Subject: Palm-launched selfie drone

Hello,

We sell travel and outdoor gadgets through our own web shop and want a small ducted camera quadcopter. It takes off from an open hand, films its owner, and lands on the hand again. Most buyers will never have flown anything. We plan for 1,000,000 a year.

Ready to fly, it should stay within 175 mm wide, 145 mm long and 55 mm high, and weigh no more than 160 g. We advertise 18 minutes in the air on one charge, between -10 and 40 °C. The camera must look straight down and at least 50 degrees up, and the picture must not show the shake of the rotors. An open palm under the aircraft must never touch a blade.

Everything travels by parcel, so it has to survive a 1 m drop in its box. Returns hurt us, and most come from small knocks and from things put together wrongly. Whatever gets knocked or chipped in flight should be replaceable at home, with a small screwdriver at most. The battery has to come out without tools and must not go in the wrong way round. It charges in the aircraft from any ordinary USB-C charger. Units that do come back are repaired and sold again, so the body must open without being broken.

The maker is a consumer-electronics firm with its own moulding, casting and press shops. Its mould tools may have side slides, but no collapsing or unscrewing cores. Final assembly is by hand at benches.

Please send us a design with its weak points named.

Regards,
Product manager

**Design reasoning**

## What the palm and the parcel ask for

I aim for 135 g, below the 160 g limit, because mass sets the flight time. Each rotor then lifts 0.135 × 9.81 / 4 = 0.33 N in hover, and needs about twice that to climb and to catch a gust.

The hard loads are not flight loads. A 1 m drop that stops in 10 mm is about 100 g. That puts 7 N on a 7 g camera head and 35 N on 36 g of cells.

## Rotors, body and battery

| Choice | Taken | Alternative | Why it loses |
|---|---|---|---|
| Rotor size | four of 50.8 mm | 58 mm, the most that 145 mm of length allows | Ideal hover power falls from 10.8 to 9.5 W. Larger ducts and guards eat part of that, and the size limit is used up |
| Battery | in the belly | on the back | It would cover the satellite antenna, which must see the sky |
| Duct | hollow ring of two bonded shells | the same shells left unbonded | Far softer in twist, see below |
| Camera | one tilt axis | tilt and roll | A second motor and arm add to an already long overhang |

With guards on, the aircraft measures 157 × 130 × 48.5 mm. It stands on two front feet and on a rib under the battery.

## Ducts that carry the motors

Frame and upper shell have 0.9 mm walls. They meet at the ducts' rims and again inside the bores. Outboard, the section encloses about 25 mm² within a 19 mm perimeter, both taken at mid-wall. Closed all round, its twist stiffness, 4A²t/L, is about twenty-five times that of the same strip left open (Lt³/3). The bore's seam is held at five short tabs a duct, so the ring reaches only part of that.

The bond is a hot-melt that lets go when warmed, and four screws hold the fuselage. The body is therefore meant to open for repair, once tests show that the warmth spares the PA6.

Three spokes carry each motor pad, tied by a hoop. At 0.7 N of thrust each bends under 0.23 N × 19 mm, only about 2 MPa, so knocks decide their size. The blades run 0.9 mm from the bore and at least 10 mm above the underside of the pads, which keeps a flat palm clear.

The guards reach 1.35 mm beyond the ducts and take the first knock. They clip on by barbs. What knock guards and spokes bear isn't shown yet: it has to be worked out, and tried in flights against a wall.

## Rotor drive

Ideal power, T^1.5 / √(2ρA), is 2.7 W a rotor. At 55% blade efficiency and about 23,000 rpm, that is 2 mN m. The 11 × 3 mm outrunner gives 3 mN m rated and 5 mN m peak, so it drives the propeller directly.

The shaft runs in two 1.5 × 4 × 2 mm ball bearings, 4.7 mm between centres. Thrust pulls the shaft upward. A clip and a shim pass it to the lower inner ring, and the glued outer rings pass it to the base: 0.7 N on 50 mm² of bond.

## Camera tilt and a steady picture

A flat motor of 1.5 mN m (3 peak) sits on one side of the head and an idle bearing on the other. A 7 g head that is 1 mm out of balance needs 0.07 mN m. The rest is for cable drag and gusts. Command range is -90 to +60 degrees, and the yoke stops the head at about 120 each way.

The camera cable leaves through the hollow idle pivot. Its 2.6 × 1 mm plug passes the 3.8 mm bore.

The yoke stands on four silicone dampers of about 1.2 N/mm each. With 10 g on them it bounces near 110 Hz, under a third of the rotors' 380 Hz. The head overhangs the dampers by 21 mm, so it also nods, at roughly 30 Hz. In a drop the nose dips and the rear of the yoke rises, so two ribs in the shell stop it there within 2 mm.

The gyro board sits on a 2.6 g brass weight on foam, for the same reason.

## Power and heat

Two cells give 10.5 Wh. The mean draw is estimated at 35 W. The 18 A peak is 6 A on each of three blades a pole, which are rated at 7 A.

The pack slides 7 mm onto its plug on four hooks. The front and rear pairs are spaced differently, so it cannot go in reversed. A sprung latch holds it.

One cast heat sink cools the processor (2.2 W) and the motor drivers. Slots in the ducts feed air along its fins.

## Materials and processes at a million a year

| Pieces | Material | Process | What it asks of the shape |
|---|---|---|---|
| Frame, upper shell, guards, lead covers, propellers | PA6 | injection moulding | draft; the cheeks' undersides belong to the frame, so that the shell leaves its mould |
| Mode panel, infrared windows | PC | injection moulding | gates where they do not show |
| Buttons, camera front | PC-ABS | injection moulding | straight draw |
| Battery case and lid | PC-ABS V0 | injection moulding, ultrasonic weld | melt ridges on the rim |
| Gimbal yoke | PA6-GF30 | injection moulding | a slide for each arm |
| Dampers | silicone | rubber moulding | must strip off the core |
| Motor base, bell cap, camera back, heat sink | aluminium A380 | die casting; bearing and motor seats machined | draft, stock on the seats |
| Spacer, flux ring, idle pivot | brass, mild steel, stainless steel | turning | bar or tube sizes |
| Motor shaft | stainless steel 420 | heading, then grooved and ground | head larger than shank |
| Gimbal bracket, shield can, inertial weight | aluminium, nickel silver, brass | stamping | flat blanks, plain bends |
| Pads and foam | silicone, foam | die cutting | constant thickness |
| Main, mode, inertial and pack boards | FR4 | etching, reflow soldering | flat outlines with round corners |

No moulded piece has a thread. The small screws form their own in 1.1 mm holes, so no core has to unscrew.

Stators, magnets, the tilt motor, bearings, cells, camera module, sensors, antennas, connectors and screws are bought.

## Leads, assembly and service

Each motor's three leads lie in its wide spoke under a glued strip, and are soldered to the main board from above. Three coaxial leads serve the antennas. Camera, tilt motor, sensors and mode board plug in.

1. Build motors, gimbal, boards and pack at their own benches.
2. Fit windows, downward sensor and side antennas into the frame, then the motors and lead covers.
3. Fit main board and heat sink with three shared screws; solder the leads.
4. Plug in the downward sensor, whose socket the gimbal will cover. Fit the gimbal and plug in the rest.
5. Hold the filled upper shell over its seat, plug in its two long leads, lay the hot-melt and close four screws.
6. Fit propellers, guards and pack. A hub whose marks disagree with the spoke's shows a swapped motor.

At home, a guard unclips and a propeller comes off with two screws. Raised marks on hubs and spokes show which propeller goes where. Marks alone would still let a wrong one be screwed on, so each bell cap has two pins that fit the holes in the right kind of hub. With its screw holes in line, a wrong one stands 2.8 mm too high, and its screws, which reach only 2.3 mm into the cap, find no thread. The cost is a second bell cap, the mirror image of the first.

## Check against the brief

| Target | Verdict |
|---|---|
| 175 × 145 × 55 mm | Met as drawn: 157 × 130 × 48.5. The larger cells, now 12 mm thick together, add up to 12 × 4.4 / 10.5 = 5 mm of height, which must be checked against the 55 |
| 160 g | To be weighed: 135 g planned, but the pieces may add up to about 145 g, and the larger cells may take only what the closer guards leave of the rest. At 160 g, twice the hover thrust needs 2 × 2 × 160 / 135 = 4.7 of the motors' 5 mN m, to be tested too |
| 18 minutes | Missed in all but the best case: 10.5 Wh / 35 W is 18 minutes only at 135 g and with empty cells. At 145 g it is nearer 16. Larger cells are needed, yet even with all of the 15 g left they give 14.9 Wh / 45 W, 20 minutes when warm and flown empty. A tenth kept for landing takes the two to spare, and the closer guards and the cold take more. Would you advertise a shorter time? |
| -10 to 40 °C | To be tested: cold cells give less, and dry PA6 turns brittle. At 40 °C the ducts' hot-melt must still hold, so a grade has to be chosen that softens well above the warmth inside the hull |
| Camera straight down to 50° up | Met: -90 to +60 |
| No rotor shake | To be tested, the 30 Hz nodding first |
| Open palm clear of blades | Met for a flat palm: at least 10 mm. Not shown for fingertips that curl up, since the openings on either side of the hoops are about 9 mm wide; their spacing has to be worked out along with the guards' bars |
| 1 m parcel drop | To be tested: the 10 g on the dampers are centred 23.5 mm ahead of the rear pair, so the front ones see 10 × 23.5 / 9.2 / 2 = 13 N each. At 1.2 N/mm that is 11 mm of travel, more than a damper's height, so the box needs an insert that holds the head |
| Home repair, small screwdriver | Missed for a chipped lens glass or duct, which is a bench repair. Guards come off by hand, propellers with a small six-lobe driver that comes in the box. The glass needs a holder that clips on, and the head new balancing, both still to be worked out; may the duct stay a bench repair? |
| Side slides, no collapsing or unscrewing cores | Met: guards, yoke, battery case and lid use side slides |
| Battery without tools, one way only | Met when new; the latch's life is to be tested, see below |
| USB-C charging | Met by the circuit as planned: the socket in the tail takes the 5 V that every USB-C charger gives, and the main board's charger raises it to the pack's 8.6 V. It must draw no more than a weak charger offers, which is to be tested |
| Opens unbroken | To be tested: warming must free the bond without harming the PA6 |

Weak spots, all of them still open:

- **Fingers from above.** The guards' openings are up to about 15 mm wide, so a finger can reach the blades. Closer bars would cost mass and airflow. They are needed all the same, and their spacing has to be worked out so that no finger, a child's included, reaches a blade. The closer bars, the larger cells, the lens glass's holder and the box's insert are not in the model that follows yet, and all must be made before its release.
- **Battery latch.** A latch that breaks can shed the pack in flight, and PC-ABS bears about 1.5% of strain in frequent use. With the floor's full 1.3 mm and a lift of 1 mm over its 8.4 mm, the root would see 3 × 1.3 × 1 / (2 × 8.4²) = 2.8%. So a dish for the fingertip thins the latch to 0.8 mm, and its catch is only 0.7 mm deep and lets go within 0.7 mm of lift: 3 × 0.8 × 0.7 / (2 × 8.4²) = 1.2%. It still needs a cycle test.
- **Heat on the ground.** With the rotors still, no air is driven over the heat sink. The processor's temperature has to be worked out for that case at 40 °C, and long uploads must be tested. If it gets too hot, the processor has to slow down or the sink has to grow.

design.py (build123d, millimetres) builds the pieces and their assembly, and ends with product, the parts list, where each made piece names the folder of its shop programs. Its other words: bodies: what moves as one, the first standing still; joins: how the copies of a body hold; joints: a tree, each at 0 in the pose drawn; holds_by: the pair that keeps a setting, or hand, or load; stops: copies that meet at the end of a range; cables: drawn only; order: each copy with the way it comes from, and how far; show: about six seconds of the product at work; limbs: a latch, tab or flap that bends as part of its piece; yearly: how many are made in a year; spec: the ratings, loads, sizes and flows of such a product; drives: what moves each axis; tools: tool points with their payload; balances: it walks, flies, swims or balances. Part 1 of 3:

FILE: design.py
"""Ducted palm quadcopter, 135 g. Upright on its feet; the nose points to -y, the left side is +x."""

import math
from functools import cache

from build123d import *


# ---- Airframe: two thin shells that meet on the ducts' rims and in their bores
ROTOR_X, ROTOR_Y = 44.5, 31
BORE_R = 26.3
WALL = 0.9
SEAM_Z, BORE_SEAM_Z = 25, 22.5
TAIL_Y, TAIL_BOW_R = 59.4, 40
BAY_HALF, BAY_TOP_Y, BAY_FLOOR_Y = 10, -45.2, -44  # the camera's opening
CHEEK_SEAM_Y = -49.5  # a groove: the cheeks' soles belong to the frame, so that the shell leaves its mould
DECK_Z, PACK_Y, BAY_W = 18.2, -15.3, 33.4  # roof and front wall of the battery bay, and the width between its side lips

# Back of the fuselage: y, crown z, crease x, crease z, shoulder x, shoulder z, foot x
BACK_ROWS = [
    (-61.9, 35, 8.4, 34.6, 11, 31.6, 11.4), (-61.3, 39.8, 9, 39.3, 11.7, 36.6, 12.2), (-60, 42.6, 9.8, 42, 12.8, 39.1, 13.4),
    (-57.5, 44.5, 10.9, 43.7, 14.3, 40.4, 14.9), (-53, 45.9, 11.6, 45, 15.1, 41.4, 15.6), (-45, 47.2, 11.8, 46.2, 15.3, 42, 15.8),
    (-37, 47.9, 11.8, 46.9, 15.3, 42, 15.9), (-28, 47.9, 11.8, 46.9, 15.6, 40.6, 16.2), (-15, 46.4, 11.8, 45.4, 17.6, 35.4, 18.2),
    (0, 43.7, 11.8, 42.7, 20.4, 30.4, 21), (12, 41.2, 11.8, 40.2, 18.6, 29.8, 19.2), (25, 38.6, 11.8, 37.6, 16, 29.6, 16.5),
    (39, 35.8, 11.4, 34.8, 16, 28.2, 16.5), (48, 33.9, 10.6, 33, 16.4, 27.2, 17), (53, 32.3, 9.6, 31.5, 14.6, 26.8, 15.1),
    (57, 30.2, 8, 29.6, 10.7, 26.5, 11.2), (60.5, 27.6, 5, 27.3, 6.7, 25.6, 7.2)]
# Belly and battery: y, keel z, bilge x, side x at the seam, bilge radius
KEEL_ROWS = [
    (-61.9, 23.1, 11, 11.4, 1), (-61.3, 22.8, 11.7, 12.2, 1.2), (-60, 22.5, 12.9, 13.4, 1.4), (-57.5, 22.1, 14.4, 14.9, 1.8),
    (-53, 21.7, 15.2, 15.6, 2), (-48, 21, 15.3, 15.7, 2), (-43, 18.8, 15.3, 15.8, 2.2), (-36, 13.8, 15.4, 16.1, 2.6),
    (-30, 9.6, 15.5, 16.5, 3), (-24, 5.6, 15.7, 16.8, 3.2), (-19, 3.3, 15.9, 16.9, 3.4), (-14, 2.5, 16, 16.9, 3.4), (15, 2.5, 16, 16.9, 3.4),
    (40, 2.5, 16, 16.9, 3.4), (47, 2.6, 15.4, 16.9, 3.4), (53, 4.6, 12.2, 15.1, 3.4), (57, 8.6, 8.8, 11.2, 3.2), (60.5, 15, 5.4, 7.2, 2.6)]
# Section of a duct from its bore to its rim: radius, z, share of the widening, share of the rise or drop
LIP_SECTION = [(26.26, 21.5, 0, 0), (26.33, 23.6, 0, 0), (26.9, 25.7, 0.01, 0.35), (28.5, 27.1, 0.07, 0.9), (29.8, 27.4, 0.28, 1),
               (30.6, 27.4, 0.55, 1), (31.3, 27.25, 0.8, 1), (32.2, 26.6, 0.97, 0.9), (32.58, 25.3, 1, 0.3), (32.65, 24, 1, 0)]
TROUGH_SECTION = [(26.26, 23.5, 0, 0), (26.32, 22, 0, 0.1), (26.55, 20.4, 0, 0.7), (27.5, 19.7, 0.03, 1), (28.9, 19.8, 0.25, 1),
                  (29.9, 20.6, 0.55, 1), (30.9, 21.6, 0.8, 0.8), (32, 23.1, 0.96, 0.5), (32.56, 24.6, 1, 0.1), (32.68, 26, 1, 0)]
# Where a duct flows into arm, flank and waist: angle from outboard, how far its section is widened
WING_ROWS = [(84, 0), (128, 0), (136, 0.4), (144, 1.8), (152, 3), (162, 2.2), (172, 1.1), (184, 0.9), (196, 2), (208, 5.6), (220, 11), (230, 11.6),
             (244, 6.6), (258, 3.8), (272, 2.9), (284, 2.6), (292, 1.6), (299, 0.45), (307, 0), (324, 0)]
WING_RISE, WING_DROP = 11, 3.1  # at the fuselage, amidships
SKIRT_DROP, SKIRT_ANGLE = 4, 32  # the rear ducts are deeper outboard, round the antennas
VENT_Z, REAR_VENTS, FRONT_VENTS = 20.3, [(angle, 3.2) for angle in range(160, 201, 10)], [(168, 9.4), (192, 9.4)]  # sill; angle and width of each
# The ducts' halves are bonded into closed rings with a hot-melt that lets go when it is warmed: the upper has a tapered lap inside the rim, the lower has tabs behind the bore
LAP_SECTION, LAP_ARC = [(30.62, 24), (31.15, 24), (31.5, 25), (32, 25), (31.4, 26.4), (30.52, 26.9)], (-48, 126)
TAB_SECTION, TAB_ANGLES, TAB_ARC = [(26.9, 20.4), (28.05, 20.4), (27.98, 23.5), (27.6, 23.5), (27.3, BORE_SEAM_Z), (26.9, BORE_SEAM_Z)], (-75, -40, 38, 72, 104), 6
GATE_R, GATE_W, GATE_DEPTH = 32.62, 4, 0.6  # both shells have a small flat at each of their eight gates
NOSE_SCREW, TAIL_SCREW, SHELL_SCREW_Z = (12.6, -46.6), (11.6, 48), 22.5  # the tail's pair lies in the battery bay
PILOT_D, CLEAR_D = 1.1, 1.6  # for 1.4 thread-forming screws

# ---- Belly
ISLAND_Y, ISLAND_Z, ISLAND_SIZE = -30.2, 11, (23.4, 10.2)
WINDOW_X, WINDOW_D, PEEP_D = 7.2, 6.5, 2.8
SENSOR_Z, SENSOR_SCREW = 14.6, (6, -23.2)
ARROW_Y, ARROW_R = -18.8, 1  # points the way that the battery slides off
VANE_X, VANE_Y, VANE_SIZE, VANE_ANGLE, VANE_Z = 16.7, (-32, -27, -22), (0.6, 4.4), 15, 16.4  # slanted ribs on the flanks, under the front ducts' vents
FOOT_X, FOOT_ROWS = 12.8, [(-17.4, 0, 1.9, 2), (-19.4, 4.9, 3.1, 6.8), (-19.45, 8, 3.2, 6.9)]  # middle, z, width and length, from the sole up into the belly

# ---- Motor mounts
PAD_D, PAD_Z, SEAT_Z, CUP_Z = 14, 7.8, 10.5, 12.6
SPOKE_W, SPOKE_H, SPOKE_Z, SPOKE_SLOPE, SPOKE_END = 3.1, 3, 9.3, 0.36, 28.4  # z of the underside at the pad's edge
LEAD_SPOKE_W, LEAD_SPOKE_ANGLE, LEAD_END, LEAD_WAY_W, STRIP_W, STRIP_T = 4.4, 240, 28.6, 2, 2.6, 0.7
HOOP_R, HOOP_W = 16.8, 1.3
MOTOR_SCREW_R, MOTOR_SCREW_ANGLES, SCREW_SEAT = 3.5, (60, 180, 300), 0.9

# ---- Motors, 1103 outrunners
BASE_D, BASE_T, TUBE_D, STATOR_BORE, LEAD_SLOT_W, LEAD_SLOT_R = 12, 2.4, 5.2, 4.9, 2.4, 4.9
SHAFT_D, SHAFT_HEAD_D, SHAFT_Z, SHAFT_TOP = 1.5, 2.02, 9.15, 22
GROOVE_D, GROOVE_Z, GROOVE_W, CLIP_D, CLIP_T, CLIP_MOUTH = 1.2, 10.15, 0.4, 2.9, 0.3, 1  # DIN 6799 size 1.2; it stands under the base, so that it goes on from the side
SHIM_D, SHIM_T = 2.1, 0.5  # between clip and bearing; it touches the inner ring only
BEARING_D, BEARING_W, BEARING_Z, TUBE_TOP, SHOULDER_D = 4, 2, 11, 17.7, 3.3  # 681X ZZ, 1.5 x 4 x 2
STATOR_D, STATOR_Z, STACK = 11, 14, 3
TEETH, POLES = 9, 12
BELL_D, BELL_WALL, BELL_Z, BELL_TOP, CAP_T, CAP_RIM = 14, 0.4, 13.3, 20.5, 2.4, 1.2
CAP_BORE, CAP_CHAMFER, CAP_SLOT_R, CAP_SLOT_W, CAP_SLOT_ARC = 2, 0.4, 5, 1.5, 50
LEAD_IN, GLUE_GAP, BOND_PLAY = 0.15, 0.04, 0.14  # on the diameter: between turned pieces, and in a moulded seat
BEARING_SEAT = BEARING_D + 0.02  # for retaining compound
STATOR_SEAT, SPIGOT_D, SPACER_D = STATOR_BORE - GLUE_GAP, BELL_D - 2 * BELL_WALL - GLUE_GAP, BEARING_D - 0.05
PROP_SCREW_R, M16, M16_PITCH = 2.4, 1.6, 0.35
PIN_R, PIN_ANGLE, PIN_D, PIN_H = 3.4, 65, 1.2, 2.8  # on the bell caps; they hold a wrong propeller too high for its screws to reach the thread

# ---- Propellers
PROP_R, HUB_D, HUB_TOP, HUB_FLOOR = 25.4, 9.6, 26.2, 1.7
# Radius, leading and trailing edge across, their heights, thickness
BLADE_ROWS = [(3.4, 1.9, -2.1, 24.9, 21.8, 1.4), (5.5, 2.9, -3.9, 25.1, 21.2, 1.2), (7.5, 3.7, -6.3, 25.2, 19.8, 1.1), (10, 4.2, -8.1, 25.1, 18.8, 1),
              (13, 4.5, -8.5, 24.9, 18.9, 0.95), (16, 4.3, -7.6, 24.7, 19.9, 0.9), (19, 3.9, -6.3, 24.4, 20.9, 0.85), (22, 3.6, -4.9, 24.2, 21.7, 0.8),
              (25.8, 3.2, -3.2, 23.9, 22.3, 0.75)]
BLADE_EDGE, BLADE_CAMBER = 0.5, 0.045
MARK_R, MARK_W, MARK_H, MARK_ARC = 3.4, 0.9, 0.3, 56  # two arcs on the hubs that turn anticlockwise
SPOKE_MARKS = (9.4, 11)  # two ribs on a spoke beside their motors
# Side, end, the way it turns seen from above, where a blade points
ROTORS = {"front left": (1, -1, -1, 190), "front right": (-1, -1, 1, 267), "rear right": (-1, 1, -1, 195), "rear left": (1, 1, 1, 176)}

# ---- Guards
GUARD_R, GUARD_RIM_W, GUARD_END, GUARD_TOP, GUARD_DOME = 34, 1.15, 128.5, 34.3, 175
BAR_W, BAR_T, BAR_TAPER, GUARD_RING_R, GUARD_RIM_Z = 1.5, 2.4, 0.9, 18.6, 26  # the bars are deepest at the crown, and lie on the duct's lip
GUARD_SPINE = -4  # the lengthwise bar, from the rotors' axes
GUARD_BARS = [(-0.6, 48), (GUARD_SPINE + 0.2, 120), (0.5, -57)]  # where each starts, and its heading
GUARD_NODE = (ROTOR_X + 12.2, ROTOR_Y + 14.3)  # a square pad with a pocket, where the first bar crosses the ring
GUARD_DIMPLES = [(GUARD_SPINE, -18.4, 30), (10.6, -15.5, 63), (-12.1, 14.3, 0)]  # three-cornered pockets under the other crossings: place from the rotor's axis, and heading
CLIP_LEGS, CLIP_LEAN = [(43.5, 54), (115, GUARD_END)], 3.5
CLIP_HOOKS = [(43.5, 46.6), (50.9, 54), (116.5, 123.2)]  # the first leg's hook is forked under its bar
LEDGE_R, LEDGE_Z, LEDGE_RAKE, CLIP_PRELOAD = 30.7, 23.15, 0.14, 0.1  # each barb springs into a pocket of the duct, under a roof that draws it inward
TONGUE_X, TONGUE_W, TONGUE_Z = 54, 2.4, 22.2

# ---- Top: mode panel and buttons
PANEL_Y, PANEL_SIZE, PANEL_R, WELL_Z = -28, (19.2, 26), 3, 44.45
MODE_Y, MODE_SIZE, MODE_STOP_Z, TOP_Z = -36.6, (9.6, 4.8), 46.3, 48.5
POWER_Y, POWER_SIZE, POWER_STOP_Z, POWER_TOP_Z, POWER_SLOPE = 47.4, (9.6, 6.4), 31, 34.1, 13
LAMP_Y, LAMP_X = -18.6, (-4.8, -2.4, 0, 2.4, 4.8)
ICON_Y, ICON_PITCH = -26.8, 4.9
ICONS = [(i * ICON_PITCH, ICON_Y + j * ICON_PITCH / 2) for j in (-1, 1) for i in (-1, 0, 1)]  # six lit fields name the modes; their symbols are printed
BAFFLE_T, BAFFLE_TOP = 0.8, 45.6  # each lamp has a cell of its own
BUTTON_GAP = 0.2
SWITCH_SIZE, SWITCH_FREE_H, SWITCH_STROKE, PLUNGER_D = (4.7, 3.5, 1.6), 2.5, 0.7, 2.2  # EVQP2 with the long stroke
SWITCH_PRELOAD = 0.25  # takes up the tolerances: a button neither rattles nor holds its switch shut
SWITCH_H, SWITCH_TRAVEL = SWITCH_FREE_H - SWITCH_PRELOAD, round(SWITCH_STROKE - SWITCH_PRELOAD, 2)

# ---- Camera and gimbal
TILT_Y, TILT_Z = -50, 33.5
HEAD_SIZE, HEAD_R, LENS_D, LENS_Y, GLASS_D = (16.4, 17), 4, 15.4, -11, 13
FIN_COUNT, FIN_PITCH, FIN_T, FIN_R = 6, 2.25, 1.05, 9.8
IMAGER, IMAGER_Y = 9.4, 3.8
TILT_MOTOR_D, TILT_SCREW_R, TILT_PILOT_D, ARM_X, ARM_OUT, ARM_R = 11, 3.1, 2, 8.6, 10.2, 6.4
TILT_SCREW_X = ARM_OUT - 0.85  # under the heads, which lie flush
EAR_X, EAR_WALL, SEAT_PLAY = 8.1, 1.1, 0.04  # the camera's back holds the tilt motor and the idle bearing in two whole rings
PIVOT_BORE, PIVOT_L, PIVOT_BEARING = 3.8, 4.4, (5, 8, 2)  # MR85; the camera's plug, 2.6 x 1 in section, passes lengthwise
PIVOT_PRESS, PIVOT_LEAD = 0.006, 0.3  # m5 in the bearing's bore
PIVOT_D, PIVOT_SHOULDER_D, PIVOT_SHOULDER_L = PIVOT_BEARING[0] + PIVOT_PRESS, 5.8, ARM_OUT - EAR_X  # the shoulder touches the inner ring only
COLLAR_D, COLLAR_T = PIVOT_BEARING[1] + 0.2, ARM_OUT - ARM_X  # wider than the bearing, which passes through the collar's seat in the yoke
DAMPERS = [(side * 10, y) for y in (-33.8, -24.6) for side in (-1, 1)]
DAMPER_D, DAMPER_WALL, DAMPER_NECK, DAMPER_BORE, DAMPER_LIP, YOKE_T = 5.8, 0.6, 4.2, 3, 0.8, 1.2  # hollow barrels of 30 Shore A, about 1.2 N/mm each
BRACKET_Z, BRACKET_T, BRACKET_SCREW = 26.2, 0.8, (12.6, -29.4)  # the plate under the dampers stands on two posts of the frame
BRACKET_OUTLINE = [(14.7, -37.2, 3), (14.7, -21.2, 3), (6.6, -21.2, 2), (6.6, -31, 1.5)]  # one half: x, y, corner radius

# ---- Boards and what sits on them
BOARD_Z, BOARD_T = 22.4, 1
BOARD_OUTLINE = [(10, -29), (14, -25.6), (14, 43), (8.4, 44.5), (8.4, 55), (6, 57.7)]
SOC_Y, SOC_SIZE, SOC_T, PAD_T, PAD_SQUEEZE = -11, 12, 1, 1, 0.25
DRIVER_X, DRIVER_Y = 7.3, (2, 12.6)  # of the front and the rear motors, on the underside
DRIVERS_Y = sum(DRIVER_Y) / 2
BOARD_SCREWS, BOARD_POSTS = [(-11.4, SOC_Y), (11.4, SOC_Y), (0, DRIVERS_Y)], [(-7, 53), (7, 53)]
SINK_SIZE, SINK_Y, SINK_T, SINK_FIN_H, SINK_FINS, EAR_T = (19.2, 35), -1.8, 1.15, 5.4, (2.4, 5.4, 8.4), 1.5
DRIVER_PAD_X, DRIVER_PAD_SIZE, DRIVER_PAD_T = 6.3, (6.4, 15.6), 2  # on the copper that the drivers' vias heat
USB_Y, USB_SIZE = 59, (8.94, 3.2, 7.35)  # USB Type-C receptacle; its mouth is 8.34 x 2.56
BLADE_Y, BLADE_Z, BLADE_X, PLUG_W = -18.5, 11.8, (-7, -5, -3, -1, 1, 3, 5, 7), 16  # battery plug, 2 mm pitch: three blades a pole, two for the gauge
MODE_BOARD_Z, MODE_BOARD_SIZE, MODE_BOARD_Y, THIN_BOARD = 41.2, (18.4, 27), -25.4, 0.8
MODE_SCREWS = [(-7, -33), (7, -33)]
SPEAKER_Y, SPEAKER_SIZE, SPEAKER_T, SPEAKER_PAD_X = -27.5, (12, 6), 2.5, 7.6  # under the mode board; it is heard through the camera's opening
CAN_Y, CAN_SIZE, CAN_H, CAN_T = 37, (16, 11), 1.8, 0.2  # over the radio; bends of one thickness
CAN_NOTCH, CAN_HOLE_X, CAN_HOLE_D = 3, 4.5, 1.5
PAD_SIZE, IMU_FOAM_SIZE, FOAM_SIZE, SOFT_R = (11, 11), (3, 11), (4, 44), 1  # soft sheets: on the processor, under the inertial board, on the cells
IMU_Y, IMU_SIZE, IMU_FOAM, IMU_FOAM_X = 23.6, (12, 11), 3, 4.8
IMU_WEIGHT_SIZE, IMU_WEIGHT_T = (13, 12), 2  # 3 g on two strips of foam ring near 140 Hz, a third of the rotors' rate in hover
GNSS_Y, GNSS_Z, TOP_ANTENNA_Y, TOP_ANTENNA_Z = 9, 39, 28, 35.8
ANTENNA_R, ANTENNA_Z, ANTENNA_ARC = 27.8, 20.6, 26
LEAD_PAD_X, LEAD_PITCH = 12.7, 2

# ---- Battery
PACK_WALL, PACK_FRONT_T, PACK_TOP, LID_T, PACK_GAP, KEEL_Z = 1, 1.15, DECK_Z - 0.2, 0.9, 0.12, 2.5
PACK_RIM_Z = PACK_TOP - LID_T
PACK_CORNER_R, RIB_ROOT_R = 0.6, 0.3  # half a wall in the corners of front wall, bulkhead and latch; a quarter at the ribs that centre the cells
RIB_Y, RIB_SIZE = 48.6, (17, 2.2)
LATCH_W, LATCH_L, LATCH_SLIT, LATCH_ROOT_Y, LATCH_TOP, GRIP_DEPTH = 11.2, 9.8, 0.9, -6.6, 3.8, 0.5
CATCH_Y, CATCH_Z, CATCH_DEPTH, CATCH_W = -19.2, 6.2, 0.7, 8  # front face and top of the frame's rib, and how deep and wide the latch hooks it
LATCH_HEAD_Z, LATCH_LIFT, LATCH_TIP_Y = CATCH_Z + 1.1, 0.7, CATCH_Y - 2.6  # after that lift, a bridge of the case takes the finger's force
WELD_X, WELD_Y, WELD_L, WELD_H = 15.9, (-2, 17, 36), 14, 0.3  # ridges on the case's rim melt, and leave beads inside the wall, between the lid's tongues
CELL_SIZE, CELL_Y, CELL_Z, FOAM_T, FOAM_X = (27.6, 52, 6), 21.8, 4, 1.6, 11  # foam holds the cells down at their edges; between the strips they may swell by 1.1
CELL_R, CELL_PLAY = 1.5, 0.1  # the lower cell lies on a flat bed; its edges and rear corners stay clear of the case
CELL_RIBS_Y = (2, 20, 38)
BULKHEAD_Y, BULKHEAD_TOP = -5, 15.6  # stops the cells in a crash, and the board as the pack is plugged in
PACK_BOARD_Z, PACK_BOARD_Y, PACK_BOARD_SIZE, SOCKET_W = 8.8, -9.7, (28, 8.2), PLUG_W + 0.4
GUIDE_X, GUIDE_T, GUIDE_L = 8.9, 1.2, 4.8  # two prongs enter the bay's front wall before the blades meet
PACK_RIBS_Y, PACK_POST_X, CELL_TABS, CELL_TAB_Y = (-12.4, -6), 13, (-11.6, 1.4, 11.6), -7.7  # plus, middle and minus
HOOKS, HOOK_W, HOOK_TRAVEL = [(side * x, y) for x, y in ((11.6, 8), (7.4, 35)) for side in (-1, 1)], 3, 7  # the pairs differ, so that the pack fits one way only; the front pair's way ends ahead of the board's tall capacitors

UP = (Align.CENTER, Align.CENTER, Align.MIN)
BOARD_TOP = BOARD_Z + BOARD_T
SINK_Z = BOARD_TOP + SOC_T + PAD_T - PAD_SQUEEZE
DECK_TOP = DECK_Z + WALL
MODE_BOARD_TOP = MODE_BOARD_Z + THIN_BOARD
IMU_Z = BOARD_TOP + IMU_FOAM + IMU_WEIGHT_T


# ---------------------------------------------------------------- plain features

def mirrored(x, y):
    return [(-x, y), (x, y)]


def post(x, y, z0, z1, d0, d1=None):
    """A boss, pin or hole, d0 across at z0 and d1 at z1."""
    base = Plane((x, y, z0))
    return Solid.make_cone(d0 / 2, d1 / 2, z1 - z0, base) if d1 else Solid.make_cylinder(d0 / 2, z1 - z0, base)


def pad(x, y, z0, z1, size, radius=0, grow=0):
    """A block with round corners, of that size at z0 and wider by grow on each side at z1."""
    with BuildPart() as block:
        for z, more in ((z0, 0), (z1, grow)):
            with BuildSketch(Plane((x, y, z))):
                if radius:
                    RectangleRounded(size[0] + 2 * more, size[1] + 2 * more, radius + more)
                else:
                    Rectangle(size[0] + 2 * more, size[1] + 2 * more)
            if not grow:
                extrude(amount=z1 - z0)
                break
        else:
            loft(ruled=True)
    return block.part.solid()


def sized(size, more):
    return size[0] + 2 * more, size[1] + 2 * more


def polar(radius, angle):
    return radius * math.cos(math.radians(angle)), radius * math.sin(math.radians(angle))


def on_duct(side, end, radius, angle):
    """A place on a duct; the angle runs from outboard, away from the waist."""
    u, v = polar(radius, angle)
    return side * (ROTOR_X + u), end * (ROTOR_Y + v)


def four(rear_left, front_left=None):
    """What is drawn about the rear left rotor's axis, on all four ducts."""
    left = [Pos(ROTOR_X, ROTOR_Y) * rear_left, (Pos(ROTOR_X, ROTOR_Y) * (front_left or rear_left)).mirror(Plane.XZ)]
    return left + [shape.mirror(Plane.YZ) for shape in left]


def turned(profile, first=0, last=360):
    """A profile of (radius, z) turned about z from one angle to another."""
    with BuildPart() as ring:
        with BuildSketch(Plane.XZ.rotated((0, 0, first))):
            Polygon(*profile, align=None)
        revolve(axis=Axis.Z, revolution_arc=last - first)
    return ring.part.solid()


def across(profile, width, x=0):
    """A profile of (y, z), so wide along x."""
    with BuildPart() as bar:
        with BuildSketch(Plane.YZ.offset(x)):
            Polygon(*profile, align=None)
        extrude(amount=width / 2, both=True)
    return bar.part.solid()


def largest(shape):
    return max(shape.solids(), key=lambda solid: solid.volume)


# ---------------------------------------------------------------- the skin

def eased(rows, count, weigh=(0,)):
    """Rows at even steps, on curves through the given ones that never overshoot them."""
    steps = [math.dist([a[i] for i in weigh], [b[i] for i in weigh]) for a, b in zip(rows, rows[1:])]
    rates = [[(v - u) / h for u, v in zip(a, b)] for a, b, h in zip(rows, rows[1:], steps)]
    slopes = [rates[0], *([2 * p * q / (p + q) if p * q > 0 else 0 for p, q in zip(a, b)] for a, b in zip(rates, rates[1:])), rates[-1]]
    out = []
    for i in range(count):
        s, k = i * sum(steps) / (count - 1), 0
        while k < len(steps) - 1 and s > steps[k]:
            s, k = s - steps[k], k + 1
        t, h = s / steps[k], steps[k]
        out.append([(1 + 2 * t) * (1 - t) ** 2 * a + t * (1 - t) ** 2 * h * p + t * t * (3 - 2 * t) * b + t * t * (t - 1) * h * q
                    for a, b, p, q in zip(rows[k], rows[k + 1], slopes[k], slopes[k + 1])])
    return out


def fair(points):
    """A smooth curve inside its control polygon."""
    spans = len(points) - 3
    return Edge.make_bspline(points, [0] * 3 + [k / spans for k in range(spans + 1)] + [1] * 3, 3)


def inset(net, wall, toward, square_ends=False):
    """The sections of the room behind a skin: each point moves in by the wall within its section; the open edges run on past the skin's."""
    out = []
    for i, row in enumerate(net):
        plane = (row[len(row) // 2] - row[0]).cross(row[-1] - row[0]).normalized()
        plane *= math.copysign(1, plane.cross(row[-1] - row[0]).Z * toward)
        before, after = net[max(i - 1, 0)], net[min(i + 1, len(net) - 1)]
        moved = []
        for j, point in enumerate(row):
            a, b = (point - row[max(j - 1, 0)], row[min(j + 1, len(row) - 1)] - point)
            a, b = (a if j else b).normalized(), (b if j < len(row) - 1 else a).normalized()
            way, run = plane.cross(a + b).normalized(), after[j] - before[j]
            lean = 0 if square_ends and i in (0, len(net) - 1) else run.dot(way) / run.dot(plane)
            moved.append(point + way * wall * min(math.hypot(1, lean), 2.2) + Vector(0, 0, 0.7 * toward * (j in (0, len(row) - 1))))
        out.append(moved)
    return out


def section(row):
    return Wire([fair(row), Edge.make_line(row[-1], row[0])])


def lofted(net):
    return Solid.make_loft([section(row) for row in net])


def both_sides(y, half):
    return [Vector(x, y, z) for x, z in half] + [Vector(-x, y, z) for x, z in half[-2::-1]]


def between(a, b, share):
    return [p + (q - p) * share for p, q in zip(a, b)]


@cache
def tail_trim(wall, side):
    """What is cut off to bow the tail."""
    lean, radius = 0.05 * side, TAIL_BOW_R - wall
    with BuildPart() as trim:
        with BuildSketch(Plane.YZ):
            Polygon(*[(radius + out - lean * dz, SEAM_Z + dz) for out, dz in ((0, -26), (9, -26), (9, 26), (0, 26))], align=None)
        revolve(axis=Axis.Z, revolution_arc=50)
    return Pos(0, TAIL_Y - TAIL_BOW_R) * Rot(Z=-25) * trim.part


def fuselage(net, wall, toward):
    rows = [row for row in inset(net, wall, toward) if row[0].Y > net[0][0].Y + wall] if wall else net
    return lofted(rows) - tail_trim(wall, -toward)


@cache
def back(wall=0):
    """The fuselage above the seam, or the room in it."""
    net = []
    for y, crown, crease_x, crease_z, shoulder_x, shoulder_z, foot_x in eased(BACK_ROWS, 44, (0, 1, 6)):
        foot, shoulder, crease, top = (foot_x, SEAM_Z - 1.7), (shoulder_x, shoulder_z), (crease_x, crease_z), (0, crown)
        net.append(both_sides(y, [foot, between(foot, shoulder, 0.4), between(foot, shoulder, 0.82), shoulder, between(shoulder, crease, 0.28),
                                  between(shoulder, crease, 0.76), crease, (crease_x * 0.86, crease_z + (crown - crease_z) * 0.3), (crease_x * 0.42, crown - 0.12), (0, crown + 0.05)]))
    return fuselage(net, wall, -1)


@cache
def keel(wall=0):
    """Belly and battery below the seam, or the room in them."""
    net = []
    for y, low, bilge_x, side_x, radius in eased(KEEL_ROWS, 44, (0, 1, 3)):
        rim, bilge = (side_x + 0.05, SEAM_Z + 2.5), (bilge_x, low + radius * 1.25)
        net.append(both_sides(y, [rim, between(rim, bilge, 0.5), bilge, (bilge_x - radius * 0.22, low + radius * 0.22), (bilge_x - radius * 1.25, low), ((bilge_x - radius * 1.25) / 2, low), (0, low)]))
    return fuselage(net, wall, 1)


def smooth_step(value, start, end):
    t = min(max((value - start) / (end - start), 0), 1)
    return t * t * (3 - 2 * t)


def duct_row(angle, widened, upper, skirt=0):
    """One section of the rear left duct, in the plane through its axis."""
    row, way = [], Vector(1, 0).rotate(Axis.Z, angle)
    for radius, z, spread, share in LIP_SECTION if upper else TROUGH_SECTION:
        at = Vector(ROTOR_X, ROTOR_Y) + way * (radius + widened * spread)
        joined = smooth_step(angle, 126, 152) * smooth_step(angle, 306, 262)
        if upper:
            z += share * joined * WING_RISE * math.exp(-(max(at.X, 14) - 14) / 7.5) * (1 - 0.72 * smooth_step(abs(at.Y), 0, 40))
        else:
            level = (z - TROUGH_SECTION[4][1]) * smooth_step(widened, 0, 4) * (0 < spread < 0.9)
            z -= level + share * (skirt + joined * WING_DROP * smooth_step(at.X, 34, 14) * smooth_step(abs(at.Y), 46, 14))
        row.append(at + Vector(0, 0, z))
    return row


@cache
def ducts(upper, wall=0):
    """The two left ducts with their arms and the waist, above or below the seam; with a wall, the room in them."""
    def built(net):
        return lofted(inset(net, wall, -1 if upper else 1, square_ends=True) if wall else net)

    first, last = WING_ROWS[0][0], WING_ROWS[-1][0]
    wing = built([duct_row(angle, widened, upper) for angle, widened in eased(WING_ROWS, 49)])
    wing = wing.split(Plane.XZ, keep=Keep.BOTTOM)
    angles = [last - 360 + k * (first - last + 360) / 30 for k in range(31)]
    plain = built([duct_row(angle, 0, upper) for angle in angles])
    rear = plain if upper else built([duct_row(angle, 0, upper, SKIRT_DROP * smooth_step(abs(angle), SKIRT_ANGLE, SKIRT_ANGLE / 4)) for angle in angles])
    return wing.fuse(rear, wing.mirror(Plane.XZ), plain.mirror(Plane.XZ))


@cache
def above_seam():
    """All that lies above the joint of the two shells."""
    with BuildPart() as above:
        with Locations((0, 0, SEAM_Z)):
            Box(260, 240, 70, align=UP)
        with Locations(*[(x, y, BORE_SEAM_Z) for x in (-ROTOR_X, ROTOR_X) for y in (-ROTOR_Y, ROTOR_Y)]):
            Cone(BORE_R + 1.3, BORE_R + 2.5, SEAM_Z - BORE_SEAM_Z, align=UP)
    return above.part


def gate_flats(way):
    """On the side and the end of each duct, over the seam (1) or under it (-1)."""
    flat = pad(GATE_R - 0.3, 0, *sorted((SEAM_Z, SEAM_Z + way * GATE_DEPTH)), (0.6, GATE_W))
    return four(flat) + four(flat.rotate(Axis.Z, 90))


@cache
def hull(upper, wall=0):
    side = ducts(upper, wall)
    return (back if upper else keel)(wall).fuse(side, side.mirror(Plane.YZ))


# ---------------------------------------------------------------- upper shell

def camera_opening():
    return pad(0, BAY_TOP_Y - 15.7, SEAM_Z - 1, 50, (2 * BAY_HALF - 0.8, 30), 1.5, 0.95)


def usb_opening():
    with BuildPart() as opening:
        with BuildSketch(Plane.XZ.offset(-TAIL_Y)):
            with Locations((0, SEAM_Z)):
                SlotOverall(USB_SIZE[0] + 0.5, USB_SIZE[1] + 0.5)
        extrude(amount=3, both=True)
    return opening.part


def shell_windows():
    """Openings of the top: the power button's, and those of the well's floor for the mode button, the lamps, and the lens as it swings up."""
    cell = ICON_PITCH - BAFFLE_T - 0.1
    return [pad(0, POWER_Y, POWER_STOP_Z, 37, sized(POWER_SIZE, BUTTON_GAP), 2 + BUTTON_GAP, 0.1),
            pad(0, MODE_Y, WELL_Z - WALL, WELL_Z, (6, 4.4), 1), pad(0, PANEL_Y - PANEL_SIZE[1] / 2 - 0.15, WELL_Z - WALL - 0.1, WELL_Z, (10, 3), 0.3),
            *[pad(x, y, MODE_BOARD_TOP, BAFFLE_TOP, (cell, cell), 0.5, 0.05) for x, y in ICONS],
            *[pad(x, LAMP_Y, MODE_BOARD_TOP, BAFFLE_TOP, (1.5, 2.8), 0.4, 0.05) for x in LAMP_X],
            *[post(x, y, MODE_BOARD_TOP, BAFFLE_TOP, PILOT_D) for x, y in MODE_SCREWS]]


@cache
def make_upper_shell():
    bump_z = TILT_Z + YOKE_T / 2 + DAMPER_LIP + 1  # two ribs stop the gimbal in a crash
    with BuildPart() as room:
        add(hull(True, WALL))
        add([pad(0, PANEL_Y, WELL_Z - WALL, 50, sized(PANEL_SIZE, WALL + 0.1), PANEL_R + WALL, 0.1),
             pad(0, POWER_Y, POWER_STOP_Z, 37, sized(POWER_SIZE, BUTTON_GAP + WALL), 3, 0.1),
             *[pad(x + math.copysign(0.95, x), y, SEAM_Z - 1, 48, (4.8, 2.9), 1.4, 0.22) for x, y in mirrored(*NOSE_SCREW)],
             *[post(x, y, SEAM_Z - 1, 36, 3, 3.4) for x, y in mirrored(*TAIL_SCREW)],
             *[pad(x, y, bump_z, 49, (5.6, 0.7), 0, 0.13) for x, y in mirrored(DAMPERS[-1][0] + 4, DAMPERS[-1][1])],
             *[pad(x, y, GNSS_Z, 44, (0.8, 11)) for x, y in mirrored(4.5, GNSS_Y)],
             *[pad(x, TOP_ANTENNA_Y, TOP_ANTENNA_Z, 40, (0.8, 6)) for x in (-6, 0, 6)]], mode=Mode.SUBTRACT)
    with BuildPart() as shell:
        add(hull(True))
        add(room.part, mode=Mode.SUBTRACT)
        add(above_seam(), mode=Mode.INTERSECT)
        add([camera_opening(), usb_opening(), pad(0, PANEL_Y, WELL_Z, 50, sized(PANEL_SIZE, 0.12), PANEL_R + 0.12, 0.1)], mode=Mode.SUBTRACT)
        add([*four(turned(LAP_SECTION, *LAP_ARC)), *gate_flats(1), *[post(x, y, MODE_BOARD_TOP, BAFFLE_TOP, 2.9) for x, y in MODE_SCREWS],
             pad(0, ICON_Y, MODE_BOARD_TOP, BAFFLE_TOP, (3 * ICON_PITCH + BAFFLE_T, 2 * ICON_PITCH + BAFFLE_T), 1),
             pad(0, LAMP_Y - 0.6, MODE_BOARD_TOP, BAFFLE_TOP - 0.5, (12.8, 5.6), 1)])
        add([*shell_windows(), *[post(x, y, SEAM_Z, SEAM_Z + 3.8, PILOT_D) for x, y in mirrored(*NOSE_SCREW) + mirrored(*TAIL_SCREW)]], mode=Mode.SUBTRACT)
    return largest(shell.part)


def mode_opening():
    return pad(0, MODE_Y, MODE_STOP_Z, 50, sized(MODE_SIZE, BUTTON_GAP), 1.6 + BUTTON_GAP)


@cache
def make_mode_panel():
    """Translucent, so that the lamps shine through it: the status lamp, four for the charge and six for the modes."""
    with BuildPart() as room:
        add(pad(0, PANEL_Y, WELL_Z - 1, 50, sized(PANEL_SIZE, -1), PANEL_R - 1))
        add(back(1.05), mode=Mode.INTERSECT)
        add(pad(0, MODE_Y, MODE_STOP_Z, 50, sized(MODE_SIZE, 1.2), 2.6), mode=Mode.SUBTRACT)
    with BuildPart() as panel:
        with BuildSketch(Plane((0, PANEL_Y, WELL_Z))):
            RectangleRounded(*PANEL_SIZE, PANEL_R)
        extrude(amount=5, taper=1)
        add(back(), mode=Mode.INTERSECT)
        add([room.part, mode_opening(), pad(LAMP_X[0], LAMP_Y, WELL_Z + 2.1, 50, (1.8, 1), 0.45), *[post(x, LAMP_Y, WELL_Z + 2.1, 50, 1) for x in LAMP_X[1:]]],
            mode=Mode.SUBTRACT)
    return panel.part


def button(y, size, radius, stop_z, top_z, slope, stem_z):
    """A hollow cap with a flange that bears under the skin, and a stem that stands on its switch."""
    def above(drop):
        return Plane((0, y, top_z - drop)).rotated((-slope, 0, 0))

    with BuildPart() as hollow:
        add(pad(0, y, stop_z - 1, top_z + 2, sized(size, -1), radius - 1))
        split(bisect_by=above(1), keep=Keep.BOTTOM)
    with BuildPart() as cap:
        with BuildSketch(Plane((0, y, stop_z))):
            RectangleRounded(*size, radius)
        extrude(amount=6, taper=1)
        split(bisect_by=above(0), keep=Keep.BOTTOM)
        fillet(cap.faces().sort_by(Axis.Z)[-1].edges(), 0.3)
        add(pad(0, y, stop_z - 1, stop_z, sized(size, 0.8), radius + 0.8))
        add(hollow.part, mode=Mode.SUBTRACT)
        add(post(0, y, stem_z, top_z - 0.6, 1.6, 1.8))
    return cap.part


@cache
def make_mode_button():
    return button(MODE_Y, MODE_SIZE, 1.6, MODE_STOP_Z, TOP_Z, 0, MODE_BOARD_TOP + SWITCH_H)


@cache
def make_power_button():
    return button(POWER_Y, POWER_SIZE, 2, POWER_STOP_Z, POWER_TOP_Z, POWER_SLOPE, BOARD_TOP + SWITCH_H)


# ---------------------------------------------------------------- frame

def spoke_z(radius):
    return SPOKE_Z + (radius - PAD_D / 2) * SPOKE_SLOPE


def along_spoke(r0, r1, width, low, high, crown=0, sag=0):
    """A bar along +x that climbs with the spokes, from low to high over their underside; its outer end is deeper by sag."""
    with BuildPart() as bar:
        for radius, more in ((r0, 0), (r1, sag)):
            with BuildSketch(Plane.YZ.offset(radius)) as face:
                with Locations((0, spoke_z(radius) + low - more)):
                    Rectangle(width, high - low + more, align=(Align.CENTER, Align.MIN))
                if crown:
                    fillet(face.vertices().group_by(Axis.Y)[-1], crown)
        loft(ruled=True)
    return bar.part.solid()


def spoke_root(width, end):
    """Joins a spoke's end to the duct above it."""
    inner = BORE_R - 0.7
    return across([(inner, spoke_z(inner) + 1), (end, spoke_z(end) + 1), (end, 20.4), (BORE_R + 0.9, 20.4), (BORE_R + 0.6, 22.3), (BORE_R + 0.04, 22.3)], width).rotate(Axis.Z, -90)


def lead_notch():
    return pad(PAD_D / 2 - 0.45, 0, SEAT_Z, CUP_Z + 1, (2.1, LEAD_WAY_W)).rotate(Axis.Z, LEAD_SPOKE_ANGLE)


def lead_hole():
    low = spoke_z(LEAD_END) + 0.5
    way = [(LEAD_END - 1.4, low), (LEAD_END, low), (LEAD_END, low + 0.5), (LEAD_END + 1.1, low + 1.9), (LEAD_END + 1.2, BORE_SEAM_Z + 0.3), (LEAD_END - 1.45, BORE_SEAM_Z + 0.3)]
    return across(way, LEAD_WAY_W).rotate(Axis.Z, LEAD_SPOKE_ANGLE - 90)


@cache
def motor_mount(sag):
    """Pad, three spokes and the hoop that ties them; the outboard spoke dips by sag."""
    with BuildPart() as mount:
        with BuildSketch(Plane.XZ) as cup:
            Polygon((0, PAD_Z), (PAD_D / 2 - 0.1, PAD_Z), (PAD_D / 2, SEAT_Z - 0.6), (PAD_D / 2 - 0.06, CUP_Z), (0, CUP_Z), align=None)
            fillet(cup.vertices().group_by(Axis.Y)[0].sort_by(Axis.X)[-1], 0.6)
            with Locations((HOOP_R, spoke_z(HOOP_R) + 0.62)):
                RectangleRounded(HOOP_W, 1.5, 0.5)
        revolve(axis=Axis.Z)
        for angle, dip in ((0, sag), (120, 0)):
            add([along_spoke(PAD_D / 2 - 0.6, SPOKE_END, SPOKE_W, 0, SPOKE_H, 1.4, dip).rotate(Axis.Z, angle), spoke_root(SPOKE_W, SPOKE_END).rotate(Axis.Z, angle)])
            add([along_spoke(r0, r1, SPOKE_W - 1.5, -3, SPOKE_H - 0.95, 0.6).rotate(Axis.Z, angle)
                 for r0, r1 in ((PAD_D / 2 + 0.1, 11.1), (11.8, HOOP_R - 0.75), (HOOP_R + 0.75, 21.8), (22.5, SPOKE_END - 0.7))], mode=Mode.SUBTRACT)
        end = LEAD_END + 0.8
        add([bar.rotate(Axis.Z, LEAD_SPOKE_ANGLE) for bar in (
            along_spoke(PAD_D / 2 - 0.8, end, LEAD_SPOKE_W, 0, SPOKE_H + 0.45, 1.5), spoke_root(LEAD_SPOKE_W, end),
            across([(end, spoke_z(end)), (end + 2.6, 20.1), (end, 20.4)], LEAD_SPOKE_W).rotate(Axis.Z, -90))])
        add([along_spoke(PAD_D / 2 + 0.1, LEAD_END, width, -1, high).rotate(Axis.Z, LEAD_SPOKE_ANGLE)
             for width, high in ((STRIP_W + 0.35, STRIP_T + 0.1), (LEAD_WAY_W, 2.52))], mode=Mode.SUBTRACT)
        add([post(0, 0, SEAT_Z, CUP_Z, BASE_D + 0.3), lead_notch(), post(0, 0, GROOVE_Z - 0.4, SEAT_Z, CLIP_D + 0.7), post(0, 0, SHAFT_Z - 0.4, SEAT_Z, SHAFT_D + 0.7)], mode=Mode.SUBTRACT)
        with Locations(Plane((0, 0, PAD_Z), z_dir=(0, 0, -1), x_dir=(1, 0, 0))):
            with Locations(*[polar(MOTOR_SCREW_R, angle) for angle in MOTOR_SCREW_ANGLES]):
                CounterBoreHole(0.9, 1.65, SCREW_SEAT, depth=SEAT_Z - PAD_Z)
    return mount.part.solid()


@cache
def make_lead_cover():
    with BuildPart() as strip:
        add(along_spoke(PAD_D / 2 + 0.3, LEAD_END - 0.55, STRIP_W, 0.1, STRIP_T + 0.1))
    return strip.part


def vents():
    def row(slots):
        return Compound([pad(BORE_R + 1, 0, VENT_Z, BORE_SEAM_Z + 0.5, (3.8, width), 0, 0.15).rotate(Axis.Z, angle) for angle, width in slots])

    return [slot for slots in four(row(REAR_VENTS), row(FRONT_VENTS)) for slot in slots.solids()]


def bay(more=0):
    """The battery's place; with more, the walls round it too."""
    return across([(PACK_Y - more, DECK_Z + more), (70, DECK_Z + more), (70, -1), (PACK_Y - more - 0.17, -1)], BAY_W + 2 * more)


def island(more=0):
    """The belly's level face for the sensors stands out in front, and is sunk in behind."""
    size, radius = ISLAND_SIZE, ISLAND_SIZE[1] / 2 - 0.6
    proud = pad(0, ISLAND_Y, ISLAND_Z + more, ISLAND_Z + 4 + more, sized(size, -more * 0.6), radius - more * 0.6, 1.5)
    sunk = pad(0, ISLAND_Y - 2, ISLAND_Z - 7, ISLAND_Z + more, (size[0] + 4.4 + 2 * more, size[1] + 7.6 + 2 * more), 4.4 + more, -1.7)
    return proud, sunk


def hook_slot(x, y):
    """Wide where the hook comes up through the deck, and narrow where it ends."""
    half = [(HOOK_W / 2 + 0.15, -0.5), (HOOK_W / 2 + 0.15, 1.8), (HOOK_W / 2 + 1.1, HOOK_TRAVEL - 3.2), (HOOK_W / 2 + 1.1, HOOK_TRAVEL + 2)]
    with BuildPart() as slot:
        with BuildSketch(Plane((x, y, DECK_Z))):
            Polygon(*half, *[(-u, v) for u, v in half[::-1]], align=None)
        extrude(amount=WALL)
    return slot.part.solid()


def ledge_z(radius):
    return LEDGE_Z - (radius - LEDGE_R) * LEDGE_RAKE


def clip_pockets():
    """The pockets for the guards' barbs, and the walls behind them."""
    pocket = [(LEDGE_R, 20), (GUARD_R, 20), (GUARD_R, ledge_z(GUARD_R)), (LEDGE_R, LEDGE_Z)]
    wall = [(LEDGE_R - 0.85, 19), (GUARD_R, 19), (GUARD_R, LEDGE_Z + 0.7), (LEDGE_R - 0.75, LEDGE_Z + 0.7)]
    return ([shape for first, last in CLIP_HOOKS for shape in four(turned(pocket, first - 0.6, last + 0.6))],
            [shape for first, last in ((CLIP_HOOKS[0][0], CLIP_HOOKS[1][1]), CLIP_HOOKS[2]) for shape in four(turned(wall, first - 2.1, last + 2.1))])

def frame_windows():
    """What goes right through the frame's floor."""
    return [pad(0, BAY_FLOOR_Y - 15, 15, SEAM_Z + 1, (2 * BAY_HALF + 0.4, 30.4), 2, -0.6),
            *[post(x, ISLAND_Y, ISLAND_Z - 1, ISLAND_Z + WALL, d) for x, d in ((-WINDOW_X, WINDOW_D), (0, PEEP_D), (WINDOW_X, WINDOW_D))],
            *[hook_slot(x, y) for x, y in HOOKS],
            pad(0, PACK_Y + 1.1, CATCH_Z - CATCH_DEPTH - 0.4, DECK_TOP + 1, (2 * GUIDE_X + GUIDE_T - 0.2, 4.6), 0, 0.6), *four(lead_hole())]


def antenna_seat(r0, r1, arc, z0, z1):
    return turned([(r0 + (ANTENNA_Z - z0) * 0.02, z0), (r1 + (ANTENNA_Z - z0) * 0.02, z0), (r1 + (ANTENNA_Z - z1) * 0.02, z1), (r0 + (ANTENNA_Z - z1) * 0.02, z1)], -arc / 2, arc / 2)


@cache
def make_frame():
    screws = mirrored(*NOSE_SCREW) + mirrored(*TAIL_SCREW)
    pockets, pocket_walls = clip_pockets()
    rear_seat = Pos(ROTOR_X, ROTOR_Y) * antenna_seat(BORE_R - 1, ANTENNA_R, ANTENNA_ARC + 2, 15, BORE_SEAM_Z - 0.2)
    with BuildPart() as room:
        add(hull(False, WALL))
        add(island(WALL)[0])
        add([island(WALL)[1], bay(WALL), rear_seat, rear_seat.mirror(Plane.YZ),
             *[post(x, y, DECK_Z, SEAM_Z + 1, 5.1, 4.8) for x, y in screws],
             *pocket_walls, *[pad(x + math.copysign(2, x), y, 5, DECK_Z, (4, 0.9), 0, -0.12) for x, y in mirrored(*BRACKET_SCREW)],
             *[post(x, y, 3, SENSOR_Z, 3.3, 2.9) for x, y in mirrored(*SENSOR_SCREW)],
             pad(0, CATCH_Y + 0.6, 2, CATCH_Z, (CATCH_W + 2, 1.2)),
             *[pad(x, BLADE_Y - 2.95, 3, BLADE_Z + 1, (1, 2)) for x, _ in mirrored(5.6, 0)],  # they back the plug as the pack goes in
             *[post(x, y, 5, DECK_Z, 3.35, 3.1) for x, y in mirrored(*BRACKET_SCREW)],
             *[post(x, y, DECK_Z, BOARD_Z, 3.3, 3.1) for x, y in BOARD_SCREWS],
             *[post(x, y, DECK_Z, BOARD_Z, 1.8, 1.6) for x, y in BOARD_POSTS],
             *[pad(x, y, 15, TONGUE_Z + WALL, (9, TONGUE_W + 2.2)) for x, y in mirrored(TONGUE_X + 3.2, 0)]], mode=Mode.SUBTRACT)
    with BuildPart() as groove:
        add(pad(0, CHEEK_SEAM_Y, 18, SEAM_Z - 2, (28, 0.3)))
        add(keel(0.2), mode=Mode.SUBTRACT)
    with BuildPart() as frame:
        add(hull(False))
        add(island()[0])
        add([island()[1], bay(), groove.part], mode=Mode.SUBTRACT)
        add([Location((x, y), -math.copysign(VANE_ANGLE, x)) * pad(0, 0, VANE_Z, VENT_Z, VANE_SIZE, 0.25, 0.12) for y in VANE_Y for x in (-VANE_X, VANE_X)])
        with BuildSketch(Plane((0, ARROW_Y, KEEL_Z + 0.45))):
            RegularPolygon(ARROW_R, 3, rotation=90)
        extrude(amount=1, taper=-3)
        for x in (-FOOT_X, FOOT_X):
            for y, z, width, length in FOOT_ROWS:
                with BuildSketch(Plane((x, y, z))):
                    RectangleRounded(width, length, 0.6)
            loft(ruled=True)
        add(room.part, mode=Mode.SUBTRACT)
        add(above_seam(), mode=Mode.SUBTRACT)
        add([*four(motor_mount(1.8), motor_mount(0)), *[tab for angle in TAB_ANGLES for tab in four(turned(TAB_SECTION, angle - TAB_ARC / 2, angle + TAB_ARC / 2))]])
        add([*gate_flats(-1), *[post(x, y, DECK_Z, BRACKET_Z, 3.1, 2.95) for x, y in mirrored(*BRACKET_SCREW)],
             *[pad(side * (ROTOR_X + radius), end * ROTOR_Y, spoke_z(radius) + SPOKE_H - 0.6, spoke_z(radius) + SPOKE_H + 0.4, (0.7, 1.4))
               for side, end, sense, _ in ROTORS.values() for radius in SPOKE_MARKS if sense > 0]])
        add([*frame_windows(), *vents(), *pockets, usb_opening(), post(0, ISLAND_Y, ISLAND_Z - 0.1, ISLAND_Z + 0.3, PEEP_D + 1.9, PEEP_D - 0.1),
             *[pad(x, y, 18, TONGUE_Z, (9, TONGUE_W + 0.4)) for x, y in mirrored(TONGUE_X + 4.1, 0)]], mode=Mode.SUBTRACT)
        add([*[post(x, y, 15, SHELL_SCREW_Z, 3.2, 3) for x, y in screws], *[post(x, y, SHELL_SCREW_Z, SEAM_Z, CLEAR_D) for x, y in screws],
             *[post(x, y, BRACKET_Z - 4.5, BRACKET_Z, PILOT_D) for x, y in mirrored(*BRACKET_SCREW)],
             *[post(x, y, SENSOR_Z - 3.9, SENSOR_Z, PILOT_D) for x, y in mirrored(*SENSOR_SCREW)],
             *[post(x, y, BOARD_Z - 3.55, BOARD_Z, PILOT_D) for x, y in BOARD_SCREWS]], mode=Mode.SUBTRACT)
    return largest(frame.part)


@cache
def make_infrared_window():
    with BuildPart() as window:
        with BuildSketch(Plane.XZ):
            with BuildLine():
                radius = (WINDOW_D - BOND_PLAY) / 2
                Polyline((radius, 0.55), (radius, WALL), (radius + 0.7, WALL), (radius + 0.7, WALL + 1), (radius - 1, WALL + 1), (radius - 1.2, 1.3), (0, 1.3), (0, 0.05))
                TangentArc((0, 0.05), (radius, 0.55), tangent=(1, 0))
            make_face()
        revolve(axis=Axis.Z)
    return window.part


# ---------------------------------------------------------------- guards

def dome_z(x, y):
    return GUARD_TOP - ((x - ROTOR_X) ** 2 + (math.hypot(y, 4.5) - ROTOR_Y) ** 2) / GUARD_DOME


def layer_z(x, y, depth, taper):
    return dome_z(x, y) - depth + taper * (GUARD_TOP - dome_z(x, y)) * GUARD_DOME / LEDGE_R ** 2


@cache
def dome(high, low, taper=0):
    """A layer of the guard's two vaults, between two depths under their top; over the duct's lip it is thinner by taper."""
    faces = []
    for y in range(-72, 73, 3):
        top, foot = ([Vector(x, y, layer_z(x, y, *layer)) for x in (14, 50, 86)] for layer in ((high, 0), (low, taper)))
        arcs = [Edge.make_bezier(a, b * 2 - (a + c) / 2, c) for a, b, c in (top, foot[::-1])]
        faces.append(Wire([arcs[0], Edge.make_line(top[2], foot[2]), arcs[1], Edge.make_line(foot[0], top[0])]))
    return Solid.make_loft(faces)


@cache
def guard_plan():
    """Rim, rings and bars from above, with round corners where they meet."""
    waist = ROTOR_X + 14
    with BuildSketch() as plan:
        with Locations((ROTOR_X, ROTOR_Y)):
            Circle(GUARD_R)
            Circle(GUARD_R - GUARD_RIM_W, mode=Mode.SUBTRACT)
            Polygon((0, 0), polar(60, GUARD_END), (-60, -60), polar(60, -57), align=None, mode=Mode.SUBTRACT)
            Circle(GUARD_RING_R + BAR_W / 2)
            Circle(GUARD_RING_R - BAR_W / 2, mode=Mode.SUBTRACT)
        for start, heading in GUARD_BARS:
            along = start * math.cos(math.radians(heading))
            with Locations(Location((ROTOR_X + start, ROTOR_Y), heading)):
                Rectangle(math.sqrt((GUARD_R - 0.5) ** 2 - start ** 2 + along ** 2) - along, BAR_W, align=(Align.MIN, Align.CENTER))
        with Locations((ROTOR_X + GUARD_SPINE, 0)):
            Rectangle(BAR_W, ROTOR_Y, align=(Align.CENTER, Align.MIN))
            Rectangle(20, BAR_W / 2, align=(Align.MIN, Align.MIN))
        with Locations((ROTOR_X + GUARD_SPINE - BAR_W / 2, ROTOR_Y)):
            Rectangle(5.2, 1.7, align=(Align.MIN, Align.CENTER))
        Polygon((waist, 0), (waist + 3.4, 0), Vector(ROTOR_X, ROTOR_Y) + Vector(polar(GUARD_R, -55)), (waist + 3, 4.1), (waist, 4.1), align=None)
        mirror(about=Plane.XZ)
    with BuildSketch() as rounded:
        face = plan.face()
        add(Face(face.outer_wire()))
        corners = [v for v in rounded.vertices() if min(math.dist((v.X, abs(v.Y)), (ROTOR_X, ROTOR_Y)) - GUARD_RING_R, 5) < 2 and v.X < ROTOR_X
                   and math.dist((v.X, abs(v.Y)), (ROTOR_X, ROTOR_Y)) > GUARD_RING_R]
        fillet(corners, 1.2)
        fillet([v for v in rounded.vertices() if abs(v.Y) < 0.01 and v.X > waist], 3)
        for window in face.inner_wires():
            reach = max(math.dist((v.X, abs(v.Y)), (ROTOR_X, ROTOR_Y)) for v in window.vertices() if abs(v.Y) > 20 or v.X < 0) if window.bounding_box().size.Y > 20 else 0
            radius = 0.45 if reach > GUARD_RING_R + 5 else 1.3
            add(Face(window.offset_2d(-radius).offset_2d(radius)), mode=Mode.SUBTRACT)
    return rounded.sketch


def clip_hooks(profile):
    """Arcs of that profile on the rear duct, each narrower toward its tip."""
    hooks = []
    for first, last in CLIP_HOOKS:
        with BuildPart() as hook:
            add(turned(profile, first - 2, last + 2))
            for angle, way in ((first, 1), (last, -1)):
                split(bisect_by=Plane((0, 0, SEAM_Z), z_dir=(*polar(way, angle + 90), math.tan(math.radians(CLIP_LEAN)))))
        hooks.append(Pos(ROTOR_X, ROTOR_Y) * hook.part.solid())
    return hooks


@cache
def make_guard():
    """The left guard; the right one is the same piece turned round."""
    inner, waist = GUARD_R - GUARD_RIM_W, ROTOR_X + 14.5
    leg = [(inner, 23), (GUARD_R - 0.6, 22.9), (GUARD_R - 0.1, 24.6), (GUARD_R - 0.04, 27), (inner, 27)]
    nose = LEDGE_R + 0.1
    hook = [(nose, ledge_z(nose) + CLIP_PRELOAD), (nose, 22.6), (32, 21), (32.7, 21), (GUARD_R - 0.6, 22.9), (GUARD_R - 0.5, 24.6), (inner + 0.05, 24.9), (32.6, 24.2),
            (32.3, ledge_z(32.3) + CLIP_PRELOAD)]
    rim = [(inner + 0.15, GUARD_RIM_Z), (GUARD_R - 0.15, GUARD_RIM_Z), (GUARD_R - 0.12, 27.1), (inner + 0.12, 27.1)]
    clips = [Pos(ROTOR_X, ROTOR_Y) * turned(*arc) for arc in [(rim, -52, GUARD_END - 1), *((leg, *ends) for ends in CLIP_LEGS)]] + clip_hooks(hook)
    with BuildPart() as guard:
        with BuildSketch(Plane.XY.offset(20)):
            add(guard_plan())
        extrude(amount=20)
        add(dome(0, 6), mode=Mode.INTERSECT)
        add(dome(-3, BAR_T, BAR_TAPER), mode=Mode.INTERSECT)
        top = max((face for face in guard.faces() if face.area > 500), key=lambda face: face.center().Z)
        fillet(top.edges(), 0.5)
        add(clips + [clip.mirror(Plane.XZ) for clip in clips])
        for z, draft in ((TONGUE_Z - 1.2, 0.1), (27.6, 0)):
            with BuildSketch(Plane.XY.offset(z)):
                half = [(waist + draft, -0.4), (waist + 3.9 - draft, -3.3 + draft * 2), (waist + 4.5 - draft, -3 + draft * 2), (waist + 3.1 - draft, -1.2)]
                Polygon(*half, *[(x, -y) for x, y in half[::-1]], align=None)
        loft(ruled=True)
        add(across([(TONGUE_X, TONGUE_Z - 0.9), (TONGUE_X + 0.6, TONGUE_Z - 1.2), (waist + 2.4, TONGUE_Z - 1.2), (waist + 2.4, TONGUE_Z), (TONGUE_X, TONGUE_Z - 0.12)], TONGUE_W).rotate(Axis.Z, -90))
        for end in (-1, 1):
            node = Location((GUARD_NODE[0], end * GUARD_NODE[1]), end * GUARD_BARS[0][1])
            add(node * pad(0, 0, 27, GUARD_TOP, (3, 3), 0.5) & dome(0.2, 6) & dome(-3, BAR_T + 0.12, BAR_TAPER))
            add(node * pad(0, 0, 27, dome_z(*GUARD_NODE) - 1.5, (1.4, 1.4)), mode=Mode.SUBTRACT)
            with BuildSketch(Plane.XY.offset(dome_z(*GUARD_NODE) - 1.6)):
                with Locations(*[Location((ROTOR_X + x, end * (ROTOR_Y + y)), end * heading) for x, y, heading in GUARD_DIMPLES]):
                    RegularPolygon(0.85, 3)
            extrude(amount=-1.5, mode=Mode.SUBTRACT)
        add([post(ROTOR_X + GUARD_SPINE, y, 27.75, 29.6, 1.2) for y in (-2.6, 2.6)])
    return guard.part


# ---------------------------------------------------------------- motors and propellers

def tube(outer, inner, z0, z1):
    with BuildPart() as ring:
        with BuildSketch(Plane.XY.offset(z0)):
            Circle(outer / 2)
            Circle(inner / 2, mode=Mode.SUBTRACT)
        extrude(amount=z1 - z0)
    return ring.part
